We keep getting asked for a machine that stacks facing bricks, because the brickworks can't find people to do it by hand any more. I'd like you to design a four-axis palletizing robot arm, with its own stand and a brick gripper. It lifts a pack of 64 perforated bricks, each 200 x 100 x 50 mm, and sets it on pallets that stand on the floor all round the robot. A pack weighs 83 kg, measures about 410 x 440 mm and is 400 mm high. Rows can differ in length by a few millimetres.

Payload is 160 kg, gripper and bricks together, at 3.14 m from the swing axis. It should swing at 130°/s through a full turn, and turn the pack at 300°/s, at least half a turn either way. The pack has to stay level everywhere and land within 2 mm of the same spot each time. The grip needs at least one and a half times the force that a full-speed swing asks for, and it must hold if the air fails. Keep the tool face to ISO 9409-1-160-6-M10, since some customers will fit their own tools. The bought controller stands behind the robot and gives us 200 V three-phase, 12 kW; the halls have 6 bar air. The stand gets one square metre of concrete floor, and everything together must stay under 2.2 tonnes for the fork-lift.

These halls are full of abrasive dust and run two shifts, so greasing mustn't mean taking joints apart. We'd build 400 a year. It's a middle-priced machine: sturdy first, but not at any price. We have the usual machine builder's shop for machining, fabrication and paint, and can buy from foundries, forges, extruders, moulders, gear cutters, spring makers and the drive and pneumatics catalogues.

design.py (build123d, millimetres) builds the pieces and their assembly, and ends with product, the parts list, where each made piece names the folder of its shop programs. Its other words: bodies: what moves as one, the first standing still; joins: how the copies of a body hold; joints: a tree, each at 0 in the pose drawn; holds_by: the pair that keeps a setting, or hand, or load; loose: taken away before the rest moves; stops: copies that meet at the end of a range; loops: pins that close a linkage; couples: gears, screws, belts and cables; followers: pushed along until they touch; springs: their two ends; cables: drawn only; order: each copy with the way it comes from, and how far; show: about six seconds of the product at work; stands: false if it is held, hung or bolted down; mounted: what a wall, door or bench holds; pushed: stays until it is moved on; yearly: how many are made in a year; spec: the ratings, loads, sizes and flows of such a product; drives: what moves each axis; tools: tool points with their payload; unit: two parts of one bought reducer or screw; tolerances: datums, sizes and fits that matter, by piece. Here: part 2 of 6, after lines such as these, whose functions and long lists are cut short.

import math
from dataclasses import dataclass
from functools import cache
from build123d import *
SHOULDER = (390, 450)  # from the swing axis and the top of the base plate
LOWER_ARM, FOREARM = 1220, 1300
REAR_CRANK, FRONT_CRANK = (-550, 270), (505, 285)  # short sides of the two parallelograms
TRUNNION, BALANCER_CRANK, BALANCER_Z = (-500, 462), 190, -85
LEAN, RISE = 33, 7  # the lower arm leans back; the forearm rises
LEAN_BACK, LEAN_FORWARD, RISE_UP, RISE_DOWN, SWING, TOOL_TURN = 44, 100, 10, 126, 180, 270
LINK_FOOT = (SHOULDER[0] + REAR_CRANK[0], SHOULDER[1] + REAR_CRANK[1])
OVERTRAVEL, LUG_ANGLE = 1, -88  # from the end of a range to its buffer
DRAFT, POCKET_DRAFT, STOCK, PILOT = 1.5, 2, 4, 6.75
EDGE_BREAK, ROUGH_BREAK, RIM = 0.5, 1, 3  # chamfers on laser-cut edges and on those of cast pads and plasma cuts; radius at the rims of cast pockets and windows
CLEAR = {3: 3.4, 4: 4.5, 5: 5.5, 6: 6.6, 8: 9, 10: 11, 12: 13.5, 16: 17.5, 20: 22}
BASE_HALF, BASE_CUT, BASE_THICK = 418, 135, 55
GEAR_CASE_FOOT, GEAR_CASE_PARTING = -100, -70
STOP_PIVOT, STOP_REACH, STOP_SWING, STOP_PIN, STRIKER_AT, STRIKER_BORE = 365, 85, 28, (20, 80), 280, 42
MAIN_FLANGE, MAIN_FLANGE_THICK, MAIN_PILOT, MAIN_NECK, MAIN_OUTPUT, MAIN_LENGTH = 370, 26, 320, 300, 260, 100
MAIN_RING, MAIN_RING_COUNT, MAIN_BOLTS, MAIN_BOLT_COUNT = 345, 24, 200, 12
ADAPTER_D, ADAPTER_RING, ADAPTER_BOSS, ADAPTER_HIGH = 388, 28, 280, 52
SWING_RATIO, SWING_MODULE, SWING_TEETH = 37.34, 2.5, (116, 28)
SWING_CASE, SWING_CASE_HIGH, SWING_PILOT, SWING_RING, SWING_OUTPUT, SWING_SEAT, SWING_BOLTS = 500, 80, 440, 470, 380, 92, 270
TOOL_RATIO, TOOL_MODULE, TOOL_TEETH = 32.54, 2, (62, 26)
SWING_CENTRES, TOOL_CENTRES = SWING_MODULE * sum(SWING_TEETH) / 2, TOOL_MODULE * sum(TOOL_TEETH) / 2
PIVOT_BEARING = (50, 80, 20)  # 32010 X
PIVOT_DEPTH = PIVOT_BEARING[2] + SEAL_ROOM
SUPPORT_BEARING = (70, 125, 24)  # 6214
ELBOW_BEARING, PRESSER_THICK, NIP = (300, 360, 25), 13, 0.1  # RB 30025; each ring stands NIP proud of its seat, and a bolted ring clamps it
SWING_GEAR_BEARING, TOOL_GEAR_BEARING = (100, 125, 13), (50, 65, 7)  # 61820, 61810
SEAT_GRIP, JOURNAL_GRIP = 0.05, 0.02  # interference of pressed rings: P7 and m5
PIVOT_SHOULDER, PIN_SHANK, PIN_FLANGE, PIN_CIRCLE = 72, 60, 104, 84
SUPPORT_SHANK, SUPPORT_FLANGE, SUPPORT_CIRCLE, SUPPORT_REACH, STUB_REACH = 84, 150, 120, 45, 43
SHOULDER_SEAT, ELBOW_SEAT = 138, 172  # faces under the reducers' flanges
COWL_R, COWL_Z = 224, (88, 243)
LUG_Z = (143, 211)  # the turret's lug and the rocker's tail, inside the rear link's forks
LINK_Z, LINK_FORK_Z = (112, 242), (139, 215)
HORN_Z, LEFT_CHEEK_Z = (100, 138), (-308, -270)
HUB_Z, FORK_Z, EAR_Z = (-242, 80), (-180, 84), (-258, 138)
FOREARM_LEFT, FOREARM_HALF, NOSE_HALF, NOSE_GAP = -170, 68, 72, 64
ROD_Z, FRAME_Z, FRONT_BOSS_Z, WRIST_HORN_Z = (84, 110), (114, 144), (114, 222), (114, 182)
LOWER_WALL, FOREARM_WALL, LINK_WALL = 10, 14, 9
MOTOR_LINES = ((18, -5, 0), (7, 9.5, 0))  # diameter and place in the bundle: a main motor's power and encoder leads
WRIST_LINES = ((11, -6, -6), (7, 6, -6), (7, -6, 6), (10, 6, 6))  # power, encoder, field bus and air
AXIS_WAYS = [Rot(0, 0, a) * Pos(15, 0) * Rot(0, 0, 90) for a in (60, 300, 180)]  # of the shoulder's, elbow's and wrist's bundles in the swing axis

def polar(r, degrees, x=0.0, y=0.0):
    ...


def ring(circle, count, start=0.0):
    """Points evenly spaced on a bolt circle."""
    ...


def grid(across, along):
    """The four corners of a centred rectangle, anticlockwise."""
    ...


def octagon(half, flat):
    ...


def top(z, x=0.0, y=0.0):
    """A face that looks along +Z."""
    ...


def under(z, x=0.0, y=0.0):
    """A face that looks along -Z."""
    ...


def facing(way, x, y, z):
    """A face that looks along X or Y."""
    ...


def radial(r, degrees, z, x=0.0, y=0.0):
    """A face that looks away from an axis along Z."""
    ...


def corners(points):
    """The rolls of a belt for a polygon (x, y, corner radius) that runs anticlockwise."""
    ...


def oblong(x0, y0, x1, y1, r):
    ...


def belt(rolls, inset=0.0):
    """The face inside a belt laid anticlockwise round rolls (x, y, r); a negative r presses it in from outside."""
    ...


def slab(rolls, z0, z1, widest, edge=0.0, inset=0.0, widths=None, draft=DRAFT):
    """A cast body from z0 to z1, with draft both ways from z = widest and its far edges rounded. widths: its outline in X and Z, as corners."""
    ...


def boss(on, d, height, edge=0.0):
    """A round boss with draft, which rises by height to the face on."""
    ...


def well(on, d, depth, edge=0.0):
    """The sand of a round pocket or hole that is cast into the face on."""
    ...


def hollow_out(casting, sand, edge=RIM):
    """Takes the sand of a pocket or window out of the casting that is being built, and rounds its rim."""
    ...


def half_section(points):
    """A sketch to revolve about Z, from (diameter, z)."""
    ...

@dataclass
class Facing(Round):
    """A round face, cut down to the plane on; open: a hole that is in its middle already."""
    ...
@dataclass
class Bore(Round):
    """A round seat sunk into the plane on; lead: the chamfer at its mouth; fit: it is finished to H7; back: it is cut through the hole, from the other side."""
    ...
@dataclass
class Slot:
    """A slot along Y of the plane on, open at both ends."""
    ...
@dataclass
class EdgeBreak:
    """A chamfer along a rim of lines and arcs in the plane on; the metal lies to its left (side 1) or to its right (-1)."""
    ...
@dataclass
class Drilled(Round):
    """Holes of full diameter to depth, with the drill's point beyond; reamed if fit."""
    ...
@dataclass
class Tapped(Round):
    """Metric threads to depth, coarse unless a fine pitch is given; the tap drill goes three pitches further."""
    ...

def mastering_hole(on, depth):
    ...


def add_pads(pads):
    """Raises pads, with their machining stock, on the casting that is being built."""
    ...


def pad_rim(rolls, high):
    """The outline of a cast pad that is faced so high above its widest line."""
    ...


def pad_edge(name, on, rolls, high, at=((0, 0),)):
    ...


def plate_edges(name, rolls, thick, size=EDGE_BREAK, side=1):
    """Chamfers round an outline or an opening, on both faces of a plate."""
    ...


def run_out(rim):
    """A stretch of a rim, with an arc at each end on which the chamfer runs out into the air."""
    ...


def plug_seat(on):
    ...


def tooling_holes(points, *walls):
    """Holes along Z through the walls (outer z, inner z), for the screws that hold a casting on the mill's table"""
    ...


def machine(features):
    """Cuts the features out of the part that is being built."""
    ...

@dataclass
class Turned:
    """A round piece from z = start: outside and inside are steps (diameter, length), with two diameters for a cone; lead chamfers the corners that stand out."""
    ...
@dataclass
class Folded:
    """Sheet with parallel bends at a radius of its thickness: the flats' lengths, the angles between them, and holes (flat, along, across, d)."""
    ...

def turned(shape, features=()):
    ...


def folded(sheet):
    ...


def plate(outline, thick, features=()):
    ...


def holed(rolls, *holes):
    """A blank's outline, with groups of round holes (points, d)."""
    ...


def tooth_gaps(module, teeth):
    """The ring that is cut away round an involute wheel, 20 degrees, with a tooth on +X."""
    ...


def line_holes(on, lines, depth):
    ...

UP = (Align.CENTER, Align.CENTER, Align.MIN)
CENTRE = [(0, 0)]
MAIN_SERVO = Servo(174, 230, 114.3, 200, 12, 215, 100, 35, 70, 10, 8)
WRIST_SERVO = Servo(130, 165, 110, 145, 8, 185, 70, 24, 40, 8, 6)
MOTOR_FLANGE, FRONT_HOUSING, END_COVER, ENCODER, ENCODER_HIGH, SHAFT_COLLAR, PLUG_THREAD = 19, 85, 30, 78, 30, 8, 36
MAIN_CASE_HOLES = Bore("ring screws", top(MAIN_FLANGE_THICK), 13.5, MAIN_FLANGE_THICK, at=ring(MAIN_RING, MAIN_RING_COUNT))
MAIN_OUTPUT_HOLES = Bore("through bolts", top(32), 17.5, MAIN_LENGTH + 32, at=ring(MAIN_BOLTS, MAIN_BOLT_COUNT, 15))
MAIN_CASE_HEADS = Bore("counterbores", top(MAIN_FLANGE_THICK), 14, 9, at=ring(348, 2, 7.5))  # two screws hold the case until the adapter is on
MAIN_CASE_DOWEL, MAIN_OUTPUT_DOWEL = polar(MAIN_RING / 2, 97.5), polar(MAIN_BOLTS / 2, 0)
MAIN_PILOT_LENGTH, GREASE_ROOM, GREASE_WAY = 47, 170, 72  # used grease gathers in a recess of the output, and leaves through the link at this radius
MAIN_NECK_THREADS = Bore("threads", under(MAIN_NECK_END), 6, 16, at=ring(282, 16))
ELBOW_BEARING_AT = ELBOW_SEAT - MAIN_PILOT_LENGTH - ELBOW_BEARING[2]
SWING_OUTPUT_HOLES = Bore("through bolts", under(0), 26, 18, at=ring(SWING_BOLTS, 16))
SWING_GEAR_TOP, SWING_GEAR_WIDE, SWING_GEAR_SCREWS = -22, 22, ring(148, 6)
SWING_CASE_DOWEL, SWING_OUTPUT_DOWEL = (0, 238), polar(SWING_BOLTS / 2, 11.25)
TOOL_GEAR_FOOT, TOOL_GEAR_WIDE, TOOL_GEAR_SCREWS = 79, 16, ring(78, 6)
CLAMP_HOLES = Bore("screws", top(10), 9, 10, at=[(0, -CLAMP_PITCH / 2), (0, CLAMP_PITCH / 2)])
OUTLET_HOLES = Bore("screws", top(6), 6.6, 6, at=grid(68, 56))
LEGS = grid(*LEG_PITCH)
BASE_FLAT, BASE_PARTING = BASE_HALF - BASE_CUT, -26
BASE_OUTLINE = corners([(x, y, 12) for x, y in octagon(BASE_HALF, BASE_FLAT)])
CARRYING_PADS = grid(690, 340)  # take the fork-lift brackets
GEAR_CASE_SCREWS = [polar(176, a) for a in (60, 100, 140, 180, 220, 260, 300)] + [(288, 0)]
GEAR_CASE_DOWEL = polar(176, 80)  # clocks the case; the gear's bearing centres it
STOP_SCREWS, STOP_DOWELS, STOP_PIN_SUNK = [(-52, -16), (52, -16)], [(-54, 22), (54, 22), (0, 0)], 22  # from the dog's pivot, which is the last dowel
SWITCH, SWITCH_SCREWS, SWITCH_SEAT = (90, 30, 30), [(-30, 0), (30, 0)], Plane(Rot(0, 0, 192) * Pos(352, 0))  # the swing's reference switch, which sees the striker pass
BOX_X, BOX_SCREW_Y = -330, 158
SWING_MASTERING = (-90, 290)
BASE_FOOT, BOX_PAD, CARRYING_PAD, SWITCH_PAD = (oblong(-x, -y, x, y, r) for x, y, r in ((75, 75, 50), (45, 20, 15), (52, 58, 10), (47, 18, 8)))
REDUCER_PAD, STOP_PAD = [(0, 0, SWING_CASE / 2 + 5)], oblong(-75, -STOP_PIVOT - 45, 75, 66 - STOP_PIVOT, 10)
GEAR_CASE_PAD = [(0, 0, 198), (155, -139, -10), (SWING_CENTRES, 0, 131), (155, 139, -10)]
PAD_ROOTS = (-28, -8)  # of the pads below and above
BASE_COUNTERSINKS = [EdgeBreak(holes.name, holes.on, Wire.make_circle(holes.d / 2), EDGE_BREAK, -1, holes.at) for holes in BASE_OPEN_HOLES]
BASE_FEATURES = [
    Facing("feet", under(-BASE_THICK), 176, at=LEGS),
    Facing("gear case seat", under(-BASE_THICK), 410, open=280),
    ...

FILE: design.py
@cache
def base_plate_casting():
    low, high = PAD_ROOTS
    with BuildPart() as casting:
        add(slab(BASE_OUTLINE, STOCK - BASE_THICK, -STOCK, BASE_PARTING, 4))
        hollow_out(casting, slab(corners([(x, y, 20) for x, y in octagon(BASE_HALF - 20, BASE_FLAT - 8)]), -BASE_THICK, -31, -BASE_THICK, 6, draft=POCKET_DRAFT))
        add(boss(under(-48), SWING_CASE + 10, 20, 4))
        add(slab(oblong(-75, -BASE_HALF + 8, 75, -200, 10), -45, -28, -28, 4))
        for x, y in LEGS:
            add(slab([(0.6 * x, 0.6 * y, 25), (x, y, 25)], -46, -28, -28, 4))
            add(Pos(x, y) * slab(BASE_FOOT, -BASE_THICK - STOCK, low, low))
        add(slab(GEAR_CASE_PAD, -BASE_THICK - STOCK, low, low))
        for y in (-BOX_SCREW_Y, BOX_SCREW_Y):
            add(Pos(BOX_X, y) * slab(BOX_PAD, -BASE_THICK - STOCK, low, low))
        add(slab(REDUCER_PAD, high, STOCK, high))
        for x, y in CARRYING_PADS:
            add(Pos(x, y) * slab(CARRYING_PAD, high, STOCK, high))
        add(slab(STOP_PAD, high, STOCK, high))
        add(SWITCH_SEAT * slab(SWITCH_PAD, high, STOCK, high))
        add(slab([(0, 0, 146)], -BASE_THICK - 6, 6, BASE_PARTING, draft=-POCKET_DRAFT), mode=Mode.SUBTRACT)
    return casting.part


def machined(casting, features, *rooms):
    """A casting, less the rooms that its cores leave, with its machined features."""
    with BuildPart() as piece:
        add(casting, clean=False)
        for room in rooms:
            add(room, mode=Mode.SUBTRACT, clean=False)
        machine(features)
    return piece.part


def make_base_plate():
    return machined(base_plate_casting(), BASE_FEATURES + BASE_COUNTERSINKS)


# ---------------------------------------------------------------- swing gearing
GEAR_CASE_HEADS = Bore("counterbores", under(GEAR_CASE_FOOT), 18, 11, open=11, at=GEAR_CASE_SCREWS)
GEAR_CASE_PORTS = Tapped("grease ports", under(GEAR_CASE_FOOT + STOCK), [polar(118, a) for a in (75, 180, 285)], 8, 35)
GEAR_CASE_BOSSES = [("motor face", under(GEAR_CASE_FOOT, SWING_CENTRES), [(0, 0, 119)], 8), ("cable boss", under(GEAR_CASE_FOOT), [(0, 0, 50)], 8)]  # face, outline, and depth of its root
GEAR_CASE_FEATURES = [
    Facing("motor face", under(GEAR_CASE_FOOT, SWING_CENTRES), 246),
    Facing("cable boss", under(GEAR_CASE_FOOT), 110),
    Bore("cable way", under(GEAR_CASE_FOOT), 66, 5.5, fit=True),
    Drilled("screw holes", under(GEAR_CASE_FOOT), GEAR_CASE_SCREWS, 11, -GEAR_CASE_FOOT - BASE_THICK + 0.5),
    GEAR_CASE_HEADS,
    Bore("pinion way", under(GEAR_CASE_FOOT, SWING_CENTRES), 90, -GEAR_CASE_FOOT - BASE_THICK + 1),
    *MAIN_SERVO.seat(under(GEAR_CASE_FOOT, SWING_CENTRES), 90),
    Facing("joint face", top(-BASE_THICK), 430),
    Facing("joint face, motor side", top(-BASE_THICK, SWING_CENTRES), 280),
    Bore("tube seat", top(-BASE_THICK), 80, 40, fit=True),
    Bore("bearing seat", top(-BASE_THICK), SWING_GEAR_BEARING[1], 15, open=80, lead=1, fit=True),
    Bore("relief", top(-BASE_THICK - 15), 118, 2, open=80),
    Drilled("dowel", top(-BASE_THICK), [GEAR_CASE_DOWEL], 10.2, 13),
    *[pad_edge(*pad) for pad in GEAR_CASE_BOSSES],
]


@cache
def swing_gear_case_casting():
    outline = [(0, 0, 195), (175, -165, -40), (SWING_CENTRES, 0, 124), (175, 165, -40)]
    with BuildPart() as casting:
        add(slab(outline, GEAR_CASE_FOOT + STOCK, STOCK - BASE_THICK, GEAR_CASE_PARTING, 3))
        add_pads(GEAR_CASE_BOSSES)
        add(well(top(STOCK - BASE_THICK), 296, 14, 4), mode=Mode.SUBTRACT)
        add(boss(top(STOCK - BASE_THICK), 170, 18))
    return casting.part


def make_swing_gear_case():
    return machined(swing_gear_case_casting(), [*GEAR_CASE_FEATURES, GEAR_CASE_PORTS])


SWING_GEAR = Turned(-BASE_THICK - 15, [(SWING_GEAR_BEARING[0] + JOURNAL_GRIP, 13), (108, 13), (SWING_MODULE * (SWING_TEETH[0] + 2), SWING_GEAR_WIDE), (96, 5)], [(84, 53)])
SWING_GEAR_HOLES = Drilled("screw holes", under(SWING_GEAR_TOP - SWING_GEAR_WIDE), SWING_GEAR_SCREWS, 9, SWING_GEAR_WIDE + 1)
SWING_PINION = Turned(SHAFT_COLLAR, [(56, 46), (SWING_MODULE * (SWING_TEETH[1] + 2), 26)], [(35, 63), (44, 9)])
# Each cable tube is hardened and ground where its seal runs, and a smooth cone leads the lips on.
SWING_SEAL, SWING_SEAL_AT, WRIST_SEAL = (80, 100, 10), 108, (40, 52, 7)
SWING_TUBE = Turned(-BASE_THICK - 40, [(80.09, 23), (80, 192), ((80, 76), 6)], [(70, 221)], 1)
WRIST_GEAR = Turned(TOOL_GEAR_FOOT - 4, [(48, 4), (TOOL_MODULE * (TOOL_TEETH[0] + 2), TOOL_GEAR_WIDE), (55, 7), (TOOL_GEAR_BEARING[0] + JOURNAL_GRIP, 7)], [(42, 34)])
WRIST_GEAR_HOLES = Drilled("screw holes", top(TOOL_GEAR_FOOT + TOOL_GEAR_WIDE), TOOL_GEAR_SCREWS, 5.5, TOOL_GEAR_WIDE + 1)
WRIST_PINION = Turned(SHAFT_COLLAR, [(42, 18), (TOOL_MODULE * (TOOL_TEETH[1] + 2), 18)], [(24, 36)])
WRIST_TUBE = Turned(9, [(36, 3.5), ((36, 40), 4.5), (40, 94), (40.07, 11), (44, 4)], [(32, 117)])  # its notch lies in the nose, which the lips pass freely
WRIST_TUBE_NOTCH = Slot("notch for the rotary union's keys", under(WRIST_TUBE.start), 6, 44, 3)


def gear(blank, module, teeth, holes=(), motor=None):
    with BuildPart() as wheel:
        revolve(blank.sketch(), Axis.Z)
        extrude(Pos(0, 0, blank.start) * tooth_gaps(module, teeth), blank.end - blank.start, dir=(0, 0, 1), mode=Mode.SUBTRACT)
        if motor:
            with Locations((motor.shaft / 2, 0, blank.start)):
                Box(6.6, motor.key, blank.end - blank.start, align=UP, mode=Mode.SUBTRACT)  # DIN 6885 keyway
        machine(holes)
    return wheel.part


def make_swing_gear():
    return gear(SWING_GEAR, SWING_MODULE, SWING_TEETH[0], [SWING_GEAR_HOLES])


def make_swing_pinion():
    return gear(SWING_PINION, SWING_MODULE, SWING_TEETH[1], motor=MAIN_SERVO)


def make_swing_cable_tube():
    return turned(SWING_TUBE)


def make_wrist_gear():
    return gear(WRIST_GEAR, TOOL_MODULE, TOOL_TEETH[0], [WRIST_GEAR_HOLES])


def make_wrist_pinion():
    return gear(WRIST_PINION, TOOL_MODULE, TOOL_TEETH[1], motor=WRIST_SERVO)


def make_wrist_cable_tube():
    return turned(WRIST_TUBE, [WRIST_TUBE_NOTCH])


# ---------------------------------------------------------------- harness in the swing axis
# The lines hang from a gland that turns with the turret, and twist below it in a plastic liner. The gland's cap covers the seal, which is renewed from above.
CAP_SPIGOT, CAP_HIGH, CAP_ROOF, CAP_SCREWS, AXIS_GLAND = 3, 21, 3, ring(114, 4), 63
CABLE_LINER = Turned(GEAR_CASE_FOOT - 6, [(66.15, 11), (69.7, 228)], [((63, 59), 6), (59, 223), ((59, 67), 10)])  # its nose is pressed into the gear case
HARNESS_CAP = Turned(-CAP_SPIGOT, [(SWING_SEAL[1] - 0.2, CAP_SPIGOT), (128, CAP_HIGH)], [(88, CAP_SPIGOT + CAP_HIGH - CAP_ROOF), (AXIS_GLAND + 0.5, CAP_ROOF)])
CAP_HOLES = Drilled("screw holes", top(CAP_HIGH), CAP_SCREWS, CLEAR[5], CAP_HIGH + 1)
AXIS_BUNDLES = (MOTOR_LINES, MOTOR_LINES, WRIST_LINES)
AXIS_LINES = tuple((d, *tuple((way * Pos(x, y)).position)[:2]) for way, lines in zip(AXIS_WAYS, AXIS_BUNDLES) for d, x, y in lines)


def make_cable_liner():
    return turned(CABLE_LINER)


def make_harness_cap():
    return turned(HARNESS_CAP, [CAP_HOLES])


# ---------------------------------------------------------------- swing stop: the turret's striker throws the dog over, so that it has a full turn
# At the drive's peak torque the striker presses with 52 kN, 74 mm from the pivot. The block's steel cheek backs the dog as far out, so it has no lever;
# its pin is held at both ends, in the base and in the block's roof. An overrun at full speed bends the long striker, which takes the energy with the brake, and is renewed.
STOP_BLOCK, STOP_BACK, STOP_ROOF = (140, 100, 60), -39, 42
DOG_THICK, DOG_HUB, DOG_TIP, DOG_SPACER = 25, 22, 14, (20.1, 28, 16)
STOP_CHEEK = STOP_SWING - math.degrees(math.asin((DOG_HUB - DOG_TIP) / STOP_REACH))  # the dog's flank meets its cheek flat
STOP_SLOTS = [Slot("room for the dog", under(0).rotated((0, 0, way * STOP_CHEEK)), 2 * DOG_HUB, 132, STOP_ROOF, [(0, -12)]) for way in (0, 1, -1)]
STOP_HEADS = Bore("counterbores", top(STOP_BLOCK[2]), 26, 17, at=STOP_SCREWS)
STOP_HOLES = [Drilled("screw holes", STOP_HEADS.on, STOP_SCREWS, CLEAR[16], STOP_BLOCK[2] + 1), Drilled("dowels", STOP_HEADS.on, STOP_DOWELS, STOP_PIN[0], STOP_BLOCK[2] + 1, fit=True)]
STRIKER = Turned(-60, [(STRIKER_BORE + 0.08, 60), ((STRIKER_BORE + 0.08, 40), 6), (40, 86)], lead=1)
DOG_EYE = Drilled("pivot hole", top(DOG_THICK), CENTRE, 20.25, DOG_THICK + 1)


def make_stop_block():
    with BuildPart() as block:
        with Locations((0, STOP_BACK)):
            Box(*STOP_BLOCK, align=(Align.CENTER, Align.MIN, Align.MIN))
        machine([*STOP_SLOTS, STOP_HEADS, *STOP_HOLES])
    return block.part


def stop_dog_blank():
    return holed([(0, 0, DOG_HUB), (0, STOP_REACH, DOG_TIP)])


def make_stop_dog():
    return plate(stop_dog_blank(), DOG_THICK, [DOG_EYE])


def make_stop_striker():
    return turned(STRIKER)


# ---------------------------------------------------------------- connector box under the base plate
BOARD, BOARD_THICK, BOARD_CORNER, BOARD_HOLES, BOARD_PLUG = (80, 56), 1.6, 2, grid(70, 46), 20
BOARD_AT, CELLS_AT, EARTH_AT, CELL_SCREWS = (64, 75), (64, -70), (117, 0), [(0, -30), (0, 30)]
SOCKET_THREADS, SOCKET_Y = (63, 50), (-42, 42)  # power and signals: their shells differ, so that neither cable fits the other's socket
GLAND, GLAND_Y, AIR_AT, SWITCH_GLAND_AT = 40, (-106, BOX_SCREW_Y, 106, -BOX_SCREW_Y), (92, 0), (95, 76)  # shoulder, elbow, wrist, swing
LIP, BOX_MOUTH, BOX_COVER = 20, 106, (150, 396, 2)
GASKET_THICK, GASKET_FITTED, COVER_STOP = 6, 4, 7.1  # the cover is screwed down on standoffs, which set the gasket's squeeze
LIP_SCREWS = [(LIP / 2, y) for y in (-175, -60, 60, 175)]
COVER_SCREWS = [(way * (BOX_MOUTH + LIP) / 2, y) for way in (-1, 1) for _, y in LIP_SCREWS]
COVER_OUTLINE = corners([(x, y, 4) for x, y in grid(*BOX_COVER[:2])])
COVER_EDGES = plate_edges("cover", COVER_OUTLINE, BOX_COVER[2])
BOX = Folded(2, 380, [LIP, 110, BOX_MOUTH + 2 * LIP, 110, LIP], [90, 90, 90, 90], [
    *[(1, 55, y, 9) for y in (-BOX_SCREW_Y, BOX_SCREW_Y)],
    *[(2, BOARD_AT[0] + x, BOARD_AT[1] + y, 4.2) for x, y in BOARD_HOLES],
    *[(2, CELLS_AT[0] + x, CELLS_AT[1] + y, 5.4) for x, y in CELL_SCREWS], (2, *EARTH_AT, 6),
    *[(lip, x, y, COVER_STOP) for lip in (0, 4) for x, y in LIP_SCREWS],
    *[(3, 55, y, d + 0.5) for d, y in zip(SOCKET_THREADS, SOCKET_Y)],
    *[(3, 55, y, GLAND + 0.5) for y in GLAND_Y], (3, *AIR_AT, 20.5), (3, *SWITCH_GLAND_AT, 12.5)])
BOX_PLACES = BOX.places()


def make_connector_box():
    return folded(BOX)


@cache
def make_clinch_nut():
    return turned(Turned(-0.9, [(5.4, 0.9), (7.9, 2)], [(4, 2.9)], 0))


def make_earth_stud():
    return turned(Turned(0, [(6, 16)], lead=0))


def box_end_blank():
    """It reaches to the middle of the walls, for a corner weld, and lies flush with the lips."""
    half = BOX.flats[2] / 2 + 1.5 * BOX.thick
    return holed(oblong(-half, 0, half, BOX.flats[1] + 3.5 * BOX.thick, 1.5 * BOX.thick))


@cache
def make_box_end():
    return plate(box_end_blank(), BOX.thick)


def box_cover_blank(holes=CLEAR[4]):
    return holed(COVER_OUTLINE, (COVER_SCREWS, holes))


def make_box_cover():
    return plate(box_cover_blank(), BOX_COVER[2], COVER_EDGES)


def box_gasket_blank():
    with BuildSketch() as blank:
        add(box_cover_blank(COVER_STOP + 0.9))
        RectangleRounded(BOX_MOUTH, BOX.width - 20, 4, mode=Mode.SUBTRACT)
    return blank.sketch.face()


def make_box_gasket():
    return plate(box_gasket_blank(), GASKET_THICK)


def make_backup_board():
    return plate(holed(oblong(-BOARD[0] / 2, -BOARD[1] / 2, BOARD[0] / 2, BOARD[1] / 2, BOARD_CORNER), (BOARD_HOLES, 3.2)), BOARD_THICK)


@cache
def make_standoff(thread, d, length):
    return turned(Turned(0, [(d, length)], [(thread, length)], 0))


def make_backup_battery():
    with BuildPart() as holder:
        Box(82, 128, 8, align=UP)
        for x, y in grid(46, 62):
            with Locations(facing((0, 1, 0), x, y, 22)):
                Cylinder(17, 61.5)
        machine([Bore("screws", top(8), 4.5, 8, at=CELL_SCREWS)])
    return holder.part


def make_panel_socket(d, keys):
    """keys: the angles of its coding ribs."""
    with BuildPart() as socket:
        revolve(Turned(-12, [(d, 12), (d + 11, 5), (d + 3, 24)], [(0, 21), (d - 7, 20)], 1).sketch(), Axis.Z)
        with Locations(*[Rot(0, 0, a) * Pos(d / 2 - 4, 0, 8) for a in keys]):
            Box(4, 3, 18, align=UP)
    return socket.part


@cache
def make_lock_nut(d):
    with BuildPart() as nut:
        with BuildSketch():
            RegularPolygon(d / 2 + 3, 6, major_radius=False)
            Circle(d / 2, mode=Mode.SUBTRACT)
        extrude(amount=6)
    return nut.part


def make_air_inlet():
    return turned(Turned(-12, [(20, 12), (26, 5), (18, 16)], [(10.5, 33)], 1))


@cache
def make_cable_gland(d, lines):
    """Its cap squeezes a slit insert with a hole for each line."""
    return turned(Turned(-12, [(d, 12), (d + 10, 6), (d + 6, 22)], lead=1), line_holes(top(28), lines, 40))


def make_reference_switch():
    with BuildPart() as switch:
        Box(*SWITCH, align=UP)
        fillet(switch.edges().group_by(Axis.Z)[-1], 3)
        machine([Bore("screws", top(SWITCH[2]), d, depth, at=SWITCH_SCREWS) for d, depth in ((10, 5), (CLEAR[5], SWITCH[2]))])
    return switch.part


# ---------------------------------------------------------------- features that the links share
CLAMP_PAD, OUTLET_PAD = oblong(-17, -56, 17, 56, 12), oblong(-52, -45, 52, 45, 12)


def pivot_seats(x, y, z0, z1):
    """Seats for two tapered roller bearings, back to back, and their seals, with a shoulder between them."""
    return [*pivot_seat(top(z1, x, y), z1 - z0 - PIVOT_DEPTH + 0.5, 60), Bore("far bearing seat", under(z0, x, y), PIVOT_BEARING[1] - SEAT_GRIP, PIVOT_DEPTH, open=60, lead=1, fit=True, back=True)]


def pivot_seat(on, beyond, cored=0):
    return [Bore("bearing seat", on, PIVOT_BEARING[1] - SEAT_GRIP, PIVOT_DEPTH, cored, lead=1, fit=True),
            Bore("shoulder", on.offset(-PIVOT_DEPTH), PIVOT_SHOULDER, beyond, cored)]


def grease_inlet(on, depth):
    """The thread for a nipple, and the way from it to the bearings."""
    return [Tapped("grease nipple", on, CENTRE, 8, 10), Drilled("grease way", on, CENTRE, 4, depth)]


def pin_seat(on, depth, count):
    """The bore and the threads for a flanged pin."""
    return [Bore("pin bore", on, PIN_SHANK, depth, lead=1, fit=True), Tapped("pin screws", on, ring(PIN_CIRCLE, count), 8, 18)]


def support_seat(on):
    return [Bore("bearing seat", on, SUPPORT_BEARING[1] - SEAT_GRIP, SUPPORT_BEARING[2], open=104, lead=1, fit=True),
            Bore("shoulder", on.offset(-SUPPORT_BEARING[2]), 112, 18, open=104)]


def support_pin_seat(on, depth):
    return [Bore("pin bore", on, SUPPORT_SHANK, depth, open=72, lead=1, fit=True), Tapped("pin screws", on, ring(SUPPORT_CIRCLE, 8), 10, 20)]


def reducer_seat(on, depth):
    return [Bore("reducer register", on, MAIN_PILOT, depth, open=300, lead=1, fit=True), Tapped("ring screws", on, MAIN_CASE_HOLES.at, 12, 24),
            Tapped("case screws", on, MAIN_CASE_HEADS.at, 8, 20), Drilled("reducer dowel", on, [MAIN_CASE_DOWEL], 10, 15, fit=True)]


def output_seat(on):
    """on lies 6 above the face that the reducer's output bears on."""
    return [Bore("output register", on, MAIN_OUTPUT, 6, lead=1, fit=True), Tapped("through bolts", on.offset(-6), MAIN_OUTPUT_HOLES.at, 16, 32),
            Drilled("output dowel", on.offset(-6), [MAIN_OUTPUT_DOWEL], 10, 19, fit=True)]


def grease_outlet(seat, port):
    """From the face under a reducer's output to a plug in the hub's rim: fresh grease from the motor's side has to pass the whole reducer."""
    way = port.z_dir * GREASE_WAY
    return [Drilled("grease way", seat, [(way.X, way.Y)], 8, seat.origin.Z - port.origin.Z), plug_seat(port),
            Drilled("grease way", port, [(0, 0)], 10, round(port.origin.dot(port.z_dir) - GREASE_WAY + 5))]


def clamp_pad(on, height):
    return on.offset(STOCK) * slab(CLAMP_PAD, -height, 0, -height)


def clamp_seat(on, depth=16):
    return [Facing("clamp pad", on, 124), Tapped("clamp screws", on, CLAMP_HOLES.at, 8, depth)]


def outlet_seat(on, depth):
    return [Facing("outlet pad", on, 150), Drilled("cable way", on, [(0, 0)], 40, depth), Tapped("outlet screws", on, OUTLET_HOLES.at, 6, 12)]


def bolt_ring(circle, z0, z1):
    """A cast ring that keeps the threads on a bolt circle blind, and the grease in."""
    return Solid.revolve(Turned(z0, [(circle + 32, z1 - z0)], [(circle - 32, z1 - z0)], 2).sketch(), 360, Axis.Z)


def opening(rolls, z0, z1, narrowest):
    """The sand of a window through a cast wall."""
    return slab(rolls, z0, z1, narrowest, draft=-POCKET_DRAFT)


# ---------------------------------------------------------------- turret
TURRET_FOOT = facing((0, -1, 0), 0, SWING_SEAT - 6, 0)
TURRET_FLOOR, TURRET_BACK, TURRET_FRONT = (100, 122), -265, 335
CHEEK_MID = (sum(LEFT_CHEEK_Z) / 2, sum(LUG_Z) / 2)
TURRET_CLAMP = Plane((-110, 490, COWL_Z[1]), x_dir=(0, 1, 0), z_dir=(0, 0, 1))
RIGHT_OUTLET, LEFT_OUTLET = top(COWL_Z[1], -110, 300), Plane((150, 200, LEFT_CHEEK_Z[0]), x_dir=(-1, 0, 0), z_dir=(0, 0, -1))
TRUNNION_FACES = (top(HORN_Z[1], *TRUNNION), under(LEFT_CHEEK_Z[0], *TRUNNION))
SHOULDER_PIN_FACE = under(HUB_Z[0] - SUPPORT_REACH, *SHOULDER)
BALANCER_PIN = polar(BALANCER_CRANK, 180 + LEAN, *SHOULDER)
LUG_AT_STOP = Pos(*SHOULDER) * Rot(0, 0, 90 - LEAN_FORWARD - OVERTRAVEL + LUG_ANGLE)
BOSS_AT_STOP = polar(BALANCER_CRANK, 180 + LEAN_BACK + OVERTRAVEL, *SHOULDER)
SHOULDER_BUFFER, ELBOW_BUFFER = (80, 30, 12), (50, 24, 10)  # diameter, height, stud
SHOULDER_BUFFERS = (Plane(LUG_AT_STOP * facing((0, 1, 0), 228, -53, 40).location), facing((0, 1, 0), BOSS_AT_STOP[0], BOSS_AT_STOP[1] - 79, -170))  # forward and back
SHOULDER_MASTERING, SWING_OUTLET = 150, facing((0, 1, 0), -50, TURRET_FLOOR[1], 58)
CAP_SEAT, TURRET_NIPPLE = facing((0, 1, 0), 0, TURRET_FLOOR[1], 0), radial(60, 110, CHEEK_MID[1], *LINK_FOOT)
MOTOR_LEAD_AT = (172, 250)
MOTOR_LEAD = Drilled("motor lead", top(238), [MOTOR_LEAD_AT], 40, 30)
STRIKER_SEAT = facing((0, -1, 0), STRIKER_AT, TURRET_FLOOR[0], 0)
TRUNNION_PAD = [(0, 0, 59)]
TURRET_PADS = {"right outlet pad": (RIGHT_OUTLET, OUTLET_PAD, 13), "clamp pad": (TURRET_CLAMP, CLAMP_PAD, 36), "right trunnion pad": (TRUNNION_FACES[0], TRUNNION_PAD, 8),
               "left trunnion pad": (TRUNNION_FACES[1], TRUNNION_PAD, 8), "left outlet pad": (LEFT_OUTLET, OUTLET_PAD, 8)}  # face, outline, and depth of its root
TURRET_FEATURES = [
    Facing("foot", TURRET_FOOT, 440, open=350),
    Bore("output register", TURRET_FOOT, SWING_OUTPUT, 6, open=350, lead=1, fit=True),
    Facing("output seat", TURRET_FOOT.offset(-6), 346, stock=3.5, walled=True),
    Bore("cable way", TURRET_FOOT.offset(-6), 90, TURRET_FLOOR[1] - SWING_SEAT + 3, lead=1),
    Bore("seal seat", CAP_SEAT, SWING_SEAL[1], TURRET_FLOOR[1] - SWING_SEAL_AT, open=90, lead=1, fit=True, back=True),
    Tapped("cap screws", CAP_SEAT, CAP_SCREWS, 5, 16),
    Tapped("through bolts", TURRET_FOOT.offset(-6), SWING_OUTPUT_HOLES.at, 16, 34),
    Drilled("output dowel", TURRET_FOOT.offset(-6), [SWING_OUTPUT_DOWEL[::-1]], 10, 13, fit=True),
    plug_seat(SWING_OUTLET),
    Drilled("grease way", SWING_OUTLET, [(0, 0)], 10, TURRET_FLOOR[1] - SWING_SEAT + 1),
    Bore("relief in the foot's rim", STRIKER_SEAT.offset(14), STRIKER_BORE + 16, 14),
    Bore("striker seat", STRIKER_SEAT, STRIKER_BORE, -STRIKER.start, lead=1, fit=True),
    Drilled("knock-out hole", STRIKER_SEAT.offset(STRIKER.start), [(0, -10)], 10, 17),
    mastering_hole(facing((0, -1, 0), SWING_MASTERING[1], TURRET_FLOOR[0], SWING_MASTERING[0]), 23),
    mastering_hole(under(LEFT_CHEEK_Z[0] + STOCK, SHOULDER[0], SHOULDER[1] - SHOULDER_MASTERING), 35),
    Facing("reducer seat", top(SHOULDER_SEAT, *SHOULDER), 384, open=300, walled=True),
    *reducer_seat(top(SHOULDER_SEAT, *SHOULDER), 36),
    Facing("trunnion pad", TRUNNION_FACES[0], 130),
    *pin_seat(TRUNNION_FACES[0], 40, 8),
    *pivot_seats(*LINK_FOOT, *LUG_Z),
    *grease_inlet(TURRET_NIPPLE, 25),
    *clamp_seat(TURRET_CLAMP),
    *outlet_seat(RIGHT_OUTLET, 30),
    MOTOR_LEAD,
    Facing("trunnion pad", TRUNNION_FACES[1], 130),
    *pin_seat(TRUNNION_FACES[1], 40, 8),
    Facing("pin pad", SHOULDER_PIN_FACE, 164, open=66, walled=True),
    *support_pin_seat(SHOULDER_PIN_FACE, 39),
    *[Tapped("buffer thread", on, [(0, 0)], SHOULDER_BUFFER[2], 18) for on in SHOULDER_BUFFERS],
    *outlet_seat(LEFT_OUTLET, 40),
    *[pad_edge(name, *pad) for name, pad in TURRET_PADS.items()],
    Drilled("drain holes", TURRET_FOOT, [(-200, -220), (280, -240)], 10, 42),
    *tooling_holes([(-120, 180), (40, 180), (-20, 450), (120, 420)], (238, 188), (LEFT_CHEEK_Z[0], -265)),
]


def turret_rooms():
    """The hollow of the right cheek and the cable room behind it."""
    return (slab(corners([(-242, 128, 16), (295, 135, 30), (350, 215, 20), (215, 290, 100), (150, 490, 30), (-140, 515, 14), (-150, 565, 16), (-242, 565, 16)]), 90, 194, 90, 8),
            slab(corners([(-155, 146, 20), (200, 146, 20), (200, 275, 20), (-155, 340, 20)]), 180, 220, 180, 8))


@cache
def turret_casting():
    left, right = CHEEK_MID
    foot, floor = TURRET_FLOOR
    with BuildPart() as casting:
        # right cheek, with the rear link's lug and the swelling over the cable room
        add(slab([(-243, 124, 20), (300, 144, 40), (480, 330, 60), (*SHOULDER, 140), (*LINK_FOOT, 60), (-243, 560, 20)], *LUG_Z, right, 8))
        add(slab(corners([(-175, 108, 20), (315, 108, 40), (470, 290, 30), (230, 300, 60), (-175, 365, 30)]), right, 238, right, 14))
        hollow_out(casting, opening(corners([(-120, 545, 14), (125, 515, 20), (125, 572, 20), (-120, 655, 14)]), 130, 225, right))
        add(opening([(*LINK_FOOT, 30)], 130, 225, right), mode=Mode.SUBTRACT)
        # cowl round the shoulder reducer
        add(slab([(*SHOULDER, COWL_R)], *COWL_Z, right, 7))
        hollow_out(casting, well(top(COWL_Z[1] + 1, *SHOULDER), 408, COWL_Z[1] + 1 - SHOULDER_SEAT - STOCK, 4))
        hollow_out(casting, well(under(COWL_Z[0] - 1, *SHOULDER), 400, 16, 4))
        add(well(top(SHOULDER_SEAT + 5, *SHOULDER), 310, 50), mode=Mode.SUBTRACT)
        # right horn for the balancer, on the back post
        add(slab(oblong(TURRET_BACK - 4, foot + 1, -190, 585, 36), HORN_Z[0] - 2, 228, right, 30))
        flare = [(-700, HORN_Z[0], 5), (-100, HORN_Z[0], 5), (-100, 180, 5), (-258, 180, 12), (-304, HORN_Z[1] - STOCK, 100), (-700, HORN_Z[1] - STOCK, 5)]
        add(slab([(*TRUNNION, 72), (-410, 130, -130), (-240, 170, 20), (-240, 555, 20), (-420, 938, -400)], 90, 200, 117, 7, widths=flare))
        for room in turret_rooms():
            add(room, mode=Mode.SUBTRACT)
        add(slab(oblong(-258, 410, -212, 490, 16), 135, 205, 205, 12))  # this pad feeds the horn's root from the riser above it
        # left cheek
        add(slab([(-243, 122, 20), (320, 142, 40), (*SHOULDER, 135), (-265, 596, 30), (*TRUNNION, 72), (-323, 190, -60)], LEFT_CHEEK_Z[0] + STOCK, LEFT_CHEEK_Z[1], left, 7))
        hollow_out(casting, slab(corners([(-215, 140, 25), (250, 140, 25), (250, 560, 25), (-260, 585, 40), (-400, 480, 25), (-215, 260, 60)]), -287, -260, -260, 6))
        add(slab([(*SHOULDER, 112)], LEFT_CHEEK_Z[0] - STOCK, HUB_Z[0] - 8, left, 5))
        hollow_out(casting, well(under(LEFT_CHEEK_Z[0] - STOCK - 1, *SHOULDER), 186, SHOULDER_PIN_FACE.origin.Z - LEFT_CHEEK_Z[0] + 1, 4))
        add(opening([(*SHOULDER, 36)], -295, -245, left), mode=Mode.SUBTRACT)
        add(opening([(*BALANCER_PIN, 45)], -310, -265, left), mode=Mode.SUBTRACT)  # way for the balancer's pin
        add_pads(TURRET_PADS.values())
        # floor, with its two cross walls, the foot and the boss for the stop's striker
        with BuildSketch(top(left)):
            add(belt(corners([(TURRET_BACK, foot, 10), (TURRET_FRONT, foot, 30), (TURRET_FRONT, 185, 8), (TURRET_FRONT - 22, 185, 8), (TURRET_FRONT - 22, floor, 12),
                              (TURRET_BACK + 22, floor, 12), (TURRET_BACK + 22, 205, 8), (TURRET_BACK, 205, 8)])))
        extrude(amount=right - left)
        with Locations(TURRET_FOOT):
            add(Solid.revolve(half_section([(0, -2.6), (356, -2.6), (368, STOCK), (420, STOCK), (436, -2), (508, -2), (516, -6), (516, -24), (490, -35), (0, -35)]), 360, Axis.Z))
        with Locations(top(COWL_Z[1] - 1, 0, foot)):
            Box(300, 60, 30, align=UP, mode=Mode.SUBTRACT)  # a flat on the foot's rim lets the casting lie on its cowl
        # ring over the blind threads, with two gaps that drain it, and the abutments of the shoulder's buffers
        with Locations(TURRET_FOOT):
            add(bolt_ring(SWING_BOLTS, -56, -32))
        with Locations(CAP_SEAT.location * Rot(0, 0, 180 / len(SWING_OUTPUT_HOLES.at))):
            Box(SWING_BOLTS + 70, 16, 30, align=UP, mode=Mode.SUBTRACT)
        add(boss(facing((0, 1, 0), STRIKER_AT, 175, 0), 76, 57, 5))
        add(SHOULDER_BUFFERS[1] * slab(oblong(-13, -40, 13, 40, 10), -122, -10, -122))  # a web as thick as the floor that feeds it
        add(boss(SHOULDER_BUFFERS[1], 90, 20))
        add(LUG_AT_STOP * slab(corners([(186, -53, 4), (186, -85, 8), (360, -118, 4), (350, -53, 4)]), -1, 81, 40, draft=0))
        add(slab(oblong(262, foot + 10, TURRET_FRONT - 10, 160, 10), 10, 200, 200))  # this rib feeds the striker's boss and the abutment from the right cheek's riser
    return casting.part


def make_turret():
    return machined(turret_casting(), TURRET_FEATURES)

# ---------------------------------------------------------------- motor adapter, at shoulder and elbow
ADAPTER_HOLES = Drilled("ring screws", top(ADAPTER_RING), MAIN_CASE_HOLES.at, 13.5, ADAPTER_RING + 1)
ADAPTER_FEATURES = [
    Bore("skirt", under(-20), MAIN_FLANGE + 2, 20, open=250),
    Bore("reducer register", under(0), MAIN_PILOT, 12, open=240, lead=0.5, fit=True),
    Drilled("dowel", under(0, *MAIN_CASE_DOWEL), [(0, 0)], 10.2, 12),
    Facing("motor face", top(ADAPTER_HIGH), ADAPTER_BOSS + 4, open=60),
    Bore("gear way", top(ADAPTER_HIGH), 90, 37, open=70),
    *MAIN_SERVO.seat(top(ADAPTER_HIGH), 90),
]
ADAPTER_RING_FEATURES = [Bore("spot faces", top(ADAPTER_RING + 2), 22, 2, at=MAIN_CASE_HOLES.at), ADAPTER_HOLES]
ADAPTER_PORTS, ADAPTER_PARTING = Tapped("grease ports", top(ADAPTER_HIGH), ring(220, 4), 8, 39), 25


@cache
def motor_adapter_casting():
    with BuildPart() as casting:
        add(slab([(0, 0, ADAPTER_D / 2)], -20, ADAPTER_RING + 2, ADAPTER_PARTING, 3))
        add(boss(top(ADAPTER_HIGH + STOCK), ADAPTER_BOSS, 30, 12))
        add(well(under(-20), MAIN_FLANGE - 6, 20 - STOCK, 3), mode=Mode.SUBTRACT)
        add(well(under(-20), 254, 37, 6), mode=Mode.SUBTRACT)
        add(opening([(0, 0, 39)], 12, 60, ADAPTER_PARTING), mode=Mode.SUBTRACT)
    return casting.part


@cache
def make_motor_adapter():
    return machined(motor_adapter_casting(), [*ADAPTER_FEATURES, *ADAPTER_RING_FEATURES, ADAPTER_PORTS])


# ---------------------------------------------------------------- lower arm
HUB_R, EAR_R, WAIST = 185, 205, 103
LOWER_SIDE = [(0, 0, HUB_R), (330, -WAIST - 300, -300), (690, -WAIST - 902, -900), (LOWER_ARM, 0, EAR_R), (690, WAIST + 902, -900), (330, WAIST + 300, -300)]
LOWER_WIDTHS = [(-260, -238, 5), (200, -238, 300), (400, -205, 400), (650, -205, 500), (930, EAR_Z[0] + STOCK, 400), (1500, EAR_Z[0] + STOCK, 5),
                (1500, EAR_Z[1], 5), (980, EAR_Z[1], 200), (760, 60, 300), (330, 60, 300), (210, HUB_Z[1], 200), (-260, HUB_Z[1], 5)]
LOWER_ROOM_WIDTHS = [(-260, -228, 5), (200, -228, 300), (400, -195, 400), (650, -195, 500), (930, -244, 400), (1500, -244, 5),
                     (1500, 128, 5), (982, 128, 200), (762, 50, 300), (225, 50, 40), (170, 10, 40), (-260, 10, 5)]
EAR_ROOM, EAR_ROOM_Z = [(930, -84, 20), (1044, -126, 12), (LOWER_ARM, 0, 5 - EAR_R), (1044, 126, 12), (930, 84, 20)], (-241, -202)  # the core reaches into the root of the left ear
LOWER_WINDOWS, WINDOW = (440, 640, 840), (116, 68)
LOWER_CLAMPS = (under(-212, 450, 20), under(-250, 850, 30))
ELBOW_PIN_FACE = under(FOREARM_LEFT - SUPPORT_REACH, LOWER_ARM)
LOWER_HUB = top(SHOULDER_SEAT - MAIN_LENGTH + 6)
ELBOW_COVER_SCREWS = ring(366, 4, 45)
BALANCER_PIN_FACE = under(HUB_Z[0], 0, BALANCER_CRANK)
LOWER_OUTLET, HUB_WINDOW, HUB_WINDOW_D = radial(182, -150, 24), radial(150, -122, BALANCER_Z), 100
PRESSER_AT, PRESSER_SCREWS = ELBOW_BEARING_AT + ELBOW_BEARING[2], ring(378, 24)
PRESSER_SEAT = top(PRESSER_AT - NIP, LOWER_ARM)
ELBOW_NIPPLE = radial(200, 180 / len(PRESSER_SCREWS), ELBOW_BEARING_AT + ELBOW_BEARING[2] / 2, LOWER_ARM)
LOWER_PADS = [("cover face", under(EAR_Z[0], LOWER_ARM), [(0, 0, 194)], 16), *(("clamp pad", on, CLAMP_PAD, 16) for on in LOWER_CLAMPS)]  # face, outline, and depth of its root
LOWER_FEATURES = [
    *output_seat(LOWER_HUB),
    *grease_outlet(LOWER_HUB.offset(-6), LOWER_OUTLET),
    Facing("presser seat", PRESSER_SEAT, 2 * EAR_R - 4, open=326, stock=PRESSER_THICK, walled=True),
    Bore("bearing seat", PRESSER_SEAT, ELBOW_BEARING[1], ELBOW_BEARING[2] - NIP, open=326, lead=0.5, fit=True),
    Bore("shoulder", top(ELBOW_BEARING_AT, LOWER_ARM), 344, ELBOW_BEARING_AT - FORK_Z[1] + 1, open=326),
    Tapped("presser screws", PRESSER_SEAT, PRESSER_SCREWS, 6, 16),
    *grease_inlet(ELBOW_NIPPLE, 21),
    mastering_hole(under(HUB_Z[0] + STOCK, -SHOULDER_MASTERING), 12),
    Facing("hub face", under(HUB_Z[0]), 176, open=96),
    *support_seat(under(HUB_Z[0])),
    Facing("balancer boss", BALANCER_PIN_FACE, 104),
    Tapped("pin screws", BALANCER_PIN_FACE, ring(58, 3), 6, 12),
    Drilled("balancer pin", BALANCER_PIN_FACE, [(0, 0)], 40, 225, fit=True),
    Facing("cover face", under(EAR_Z[0], LOWER_ARM), 392, open=344),
    Facing("pin pad", ELBOW_PIN_FACE, 176, open=68),
    *support_pin_seat(ELBOW_PIN_FACE, 37),
    Tapped("cover screws", under(EAR_Z[0], LOWER_ARM), ELBOW_COVER_SCREWS, 6, 12),
    *clamp_seat(LOWER_CLAMPS[0], 26), *clamp_seat(LOWER_CLAMPS[1], 26),
    *[pad_edge(*pad) for pad in LOWER_PADS],
    *tooling_holes([(x, y) for x in (350, 700) for y in (-55, 55)], (64, 42), (-218, -190)),
]


@cache
def lower_arm_casting():
    with BuildPart() as casting:
        add(slab(LOWER_SIDE, -270, 150, BALANCER_Z, 16, widths=LOWER_WIDTHS))
        add(slab([(0, BALANCER_CRANK, 50)], HUB_Z[0] - STOCK, -5, BALANCER_Z, 3))
        add(Rot(0, 0, LUG_ANGLE) * slab(oblong(160, -25, 255, 25, 10), -100, 76, BALANCER_Z, 3))  # lug that meets the buffer
        add(boss(under(HUB_Z[0] - STOCK), 170, 12))
        add_pads(LOWER_PADS)
        add(well(top(HUB_Z[1] + 1), 314, HUB_Z[1] + 1 - LOWER_HUB.origin.Z, 4), mode=Mode.SUBTRACT)
        add(well(top(EAR_Z[1] + 1, LOWER_ARM), 334, 60), mode=Mode.SUBTRACT)
        add(well(under(EAR_Z[0] - 5, LOWER_ARM), 348, 63, 10), mode=Mode.SUBTRACT)
        add(boss(ELBOW_PIN_FACE.offset(STOCK), 170, 22))
        add(well(ELBOW_PIN_FACE.offset(STOCK), 75, 42), mode=Mode.SUBTRACT)
    return casting.part


@cache
def lower_arm_room():
    with BuildPart() as room:
        add(slab([*LOWER_SIDE[:3], (925, -90, 40), (975, 103, 40), *LOWER_SIDE[4:]], -270, 150, BALANCER_Z, 8, LOWER_WALL, LOWER_ROOM_WIDTHS))
        add(slab(EAR_ROOM, *EAR_ROOM_Z, EAR_ROOM_Z[1], 8))
        add(boss(top(-204), 170, 30, 5), mode=Mode.SUBTRACT)
        add(bolt_ring(MAIN_BOLTS, -10, 14), mode=Mode.SUBTRACT)
        add(slab([(0, BALANCER_CRANK, 42)], HUB_Z[0], 20, BALANCER_Z), mode=Mode.SUBTRACT)  # wall round the balancer's pin
        for half, y, z in ((28, -132, 20), (28, -58, -194), (15, BALANCER_CRANK, -209)):  # these ribs feed both bosses, and thicken toward the riser on the lug
            add(slab(oblong(-half, -HUB_R - 20, half, y, 10), HUB_Z[0], z, min(z - 10, BALANCER_Z), 5), mode=Mode.SUBTRACT)
        add(boss(under(-280), 105, 85))
        with BuildSketch(HUB_WINDOW):
            Circle(HUB_WINDOW_D / 2)
        extrude(amount=80)
        with BuildSketch(Plane.XZ):
            with Locations(*[(x, BALANCER_Z) for x in LOWER_WINDOWS]):
                SlotOverall(*WINDOW)
        extrude(amount=150, both=True)
    return room.part


@cache
def lower_arm_gaps():
    """The fork, whose floor meets the forearm's buffer, and the slot for the balancer's eye, whose core hollows the long boss for its pin."""
    fork = slab(corners([(916, -270, 20), (1490, -270, 20), (1490, 270, 20), (1048, 270, 20), (995, -64, 60)]), *FORK_Z, BALANCER_Z, 10)
    slot = slab(corners([(-215, 60, 12), (-40, 140, 40), (75, 140, 12), (110, 290, 12), (-215, 290, 12)]), BALANCER_Z - 27, BALANCER_Z + 27, BALANCER_Z, 3)
    return fork, slot + boss(under(-280, 0, BALANCER_CRANK), 34, 175)


def make_lower_arm():
    return machined(lower_arm_casting(), LOWER_FEATURES, lower_arm_room(), *lower_arm_gaps())


# ---------------------------------------------------------------- rings that clamp the elbow's bearing
PRESSERS = {"Outer presser ring": (398, 340, PRESSER_SCREWS), "Inner presser ring": (320, 264, MAIN_NECK_THREADS.at)}  # outside, inside, screws
PRESSER_SUNK = 6.5


def presser_blank(name):
    outside, inside, _ = PRESSERS[name]
    return holed([(0, 0, outside / 2)], ([(0, 0)], inside))


def presser_holes(name):
    points = PRESSERS[name][2]
    return [Drilled("screw holes", top(PRESSER_THICK), points, CLEAR[6], PRESSER_THICK + 0.5), Bore("counterbores", top(PRESSER_THICK), 11, PRESSER_SUNK, at=points)]


def presser_ring(name):
    return plate(presser_blank(name), PRESSER_THICK, presser_holes(name))


def make_outer_presser_ring():
    return presser_ring("Outer presser ring")


def make_inner_presser_ring():
    return presser_ring("Inner presser ring")


# ---------------------------------------------------------------- rear link, bowed to pass over the shoulder's cowl
LINK_MID, LINK_BACK, LINK_BELLY, LINK_EYE = sum(LINK_Z) / 2, 212, 95, 64
LINK_SIDE = [(0, 0, LINK_EYE), (330, LINK_BELLY - 300, -300), (890, LINK_BELLY - 300, -300), (LOWER_ARM, 0, LINK_EYE), (1160, LINK_BACK - 20, 20), (95, LINK_BACK - 20, 20)]
LINK_FORKS = (corners([(-110, -110, 10), (400, -110, 10), (235, 90, 60), (45, 255, 10), (-110, 255, 10)]),
              corners([(800, -110, 10), (1330, -110, 10), (1330, 255, 10), (1215, 255, 10), (1030, 88, 60)]))
LINK_HOLES, LINK_HOLE = [(292, 155), (967, 158)], 56
LINK_CLAMPS = (top(LINK_Z[1], 365, 153), top(LINK_Z[1], 895, 153))
LINK_FEATURES = [feature for x in (0, LOWER_ARM) for feature in (
    Facing("pin pad", top(LINK_Z[1], x), 124),
    *pin_seat(top(LINK_Z[1], x), 29, 6),
    Bore("sleeve bore", under(LINK_Z[0] + STOCK, x), PIN_SHANK, 25, lead=1, fit=True))]
LINK_FEATURES += [feature for on in LINK_CLAMPS for feature in (Slot("clamp pad", on.offset(STOCK + 1), 35, 116, STOCK + 1), Tapped("clamp screws", on, CLAMP_HOLES.at, 8, 16))]  # a straight pass spares the rim
LINK_PAD, LINK_PAD_ROOTS = [(0, 0, 54)], (6, 11)  # of the pins' and the clamps' pads, whose chamfers stop short of the raised rim
LINK_FEATURES += [EdgeBreak("pin pad", top(LINK_Z[1], x).rotated((0, 0, turn)), run_out(pad_rim(LINK_PAD, LINK_PAD_ROOTS[0]).edge().trim(0.13, 0.87)), ROUGH_BREAK) for x, turn in ((0, -15), (LOWER_ARM, 195))]
LINK_FEATURES += [EdgeBreak("clamp pad", on, run_out(pad_rim(CLAMP_PAD, LINK_PAD_ROOTS[1]).trim(0.195, 0.84)), ROUGH_BREAK) for on in LINK_CLAMPS]
LINK_FEATURES += tooling_holes([(225, 185), (520, 155), (740, 155), (1040, 185)], (LINK_Z[1], 222), (LINK_Z[0], 132))


@cache
def rear_link_casting():
    with BuildPart() as casting:
        add(slab(LINK_SIDE, LINK_Z[0] + STOCK, LINK_Z[1] - STOCK, LINK_MID, 8))
        for rolls in LINK_FORKS:
            hollow_out(casting, slab(rolls, *LINK_FORK_Z, LINK_MID, 4))
        belly = [(x, y) for x, y, _ in LINK_SIDE[1:3]]
        rim = [(25, -25, 9), *[(x, y, -311) for x, y in belly], (LOWER_ARM - 25, -25, 9), *[(x, y, 329) for x, y in belly[::-1]]]
        add(slab(rim, LINK_Z[1] - 8, LINK_Z[1] + 3, LINK_Z[1] - 8, 4))  # raised rim along the belly
        for x in (0, LOWER_ARM):
            add(top(LINK_Z[1], x) * slab(LINK_PAD, -LINK_PAD_ROOTS[0], STOCK, -LINK_PAD_ROOTS[0]))
        for on in LINK_CLAMPS:
            add(clamp_pad(on, LINK_PAD_ROOTS[1] + STOCK))
    return casting.part


@cache
def rear_link_room():
    with BuildPart() as room:
        add(slab(corners([(255, LINK_BELLY, 24), (1005, LINK_BELLY, 24), (1120, LINK_BACK, 18), (150, LINK_BACK, 18)]), LINK_Z[0] + STOCK + LINK_WALL, LINK_Z[1] - STOCK - LINK_WALL, LINK_MID, 5, LINK_WALL))
        for x, y in LINK_HOLES:
            add(slab([(x, y, LINK_HOLE / 2 + 1.5)], LINK_Z[0] - 30, LINK_Z[1] + 30, LINK_MID))
    return room.part


def make_rear_link():
    return machined(rear_link_casting(), LINK_FEATURES, rear_link_room())


# ---------------------------------------------------------------- rocker: carries the elbow drive and both links
ROCKER_SIDE = [(0, 0, 226), (*FRONT_CRANK, 68), (-10, 1020, -800), (*REAR_CRANK, 60)]
ROCKER_WIDTHS = [(-700, LUG_Z[0], 5), (700, LUG_Z[0], 5), (700, 240, 5), (410, 240, 200), (120, 200, 400), (-200, 200, 400), (-420, LUG_Z[1], 400), (-700, LUG_Z[1], 5)]
ROCKER_PARTING, ROCKER_WEB = 155, 163
ROCKER_CLAMP = Plane((-320, 200, 236), x_dir=(*polar(1, -42), 0), z_dir=(0, 0, 1))
RISE_BUFFER, ELBOW_MASTERING = (335, 85, 108), (380, 154)  # on the forearm; the buffer meets the rocker's lug before the wrist meets the forward link
FOREARM_AT_STOP = Rot(0, 0, RISE_UP + OVERTRAVEL)
ROCKER_NIPPLES = (radial(60, 185, sum(LUG_Z) / 2, *REAR_CRANK), radial(68, 30, sum(FRONT_BOSS_Z) / 2, *FRONT_CRANK))
ROCKER_PADS = [("front boss", under(FRONT_BOSS_Z[0], *FRONT_CRANK), [(0, 0, 59)], 34), ("clamp pad", ROCKER_CLAMP, CLAMP_PAD, 76)]  # face, outline, and depth of its root
ROCKER_FEATURES = [
    Bore("room for the adapter", top(212), 394, 212 - ELBOW_SEAT, open=378),
    Facing("reducer seat", top(ELBOW_SEAT), 380, open=300, walled=True),
    *reducer_seat(top(ELBOW_SEAT), 30),
    Bore("cap recess", top(240, *FRONT_CRANK), 100, 240 - FRONT_BOSS_Z[1], lead=ROUGH_BREAK),
    Facing("front boss", under(FRONT_BOSS_Z[0], *FRONT_CRANK), 140),
    *pivot_seat(top(FRONT_BOSS_Z[1], *FRONT_CRANK), 27, 60),
    *pivot_seat(under(FRONT_BOSS_Z[0], *FRONT_CRANK), 27, 60),
    *pivot_seats(*REAR_CRANK, *LUG_Z),
    *grease_inlet(ROCKER_NIPPLES[0], 25), *grease_inlet(ROCKER_NIPPLES[1], 33),
    Tapped("thread for a cable tie", top(ROCKER_WEB), [(-285, 155)], 8, 12),
    *clamp_seat(ROCKER_CLAMP),
    *[pad_edge(*pad) for pad in ROCKER_PADS],
    mastering_hole(top(ROCKER_WEB, *ELBOW_MASTERING), ROCKER_WEB - LUG_Z[0] + 1),
    *tooling_holes([(-430, 215), (-235, 0), (380, 255), (235, 30)], (140, 170)),
]
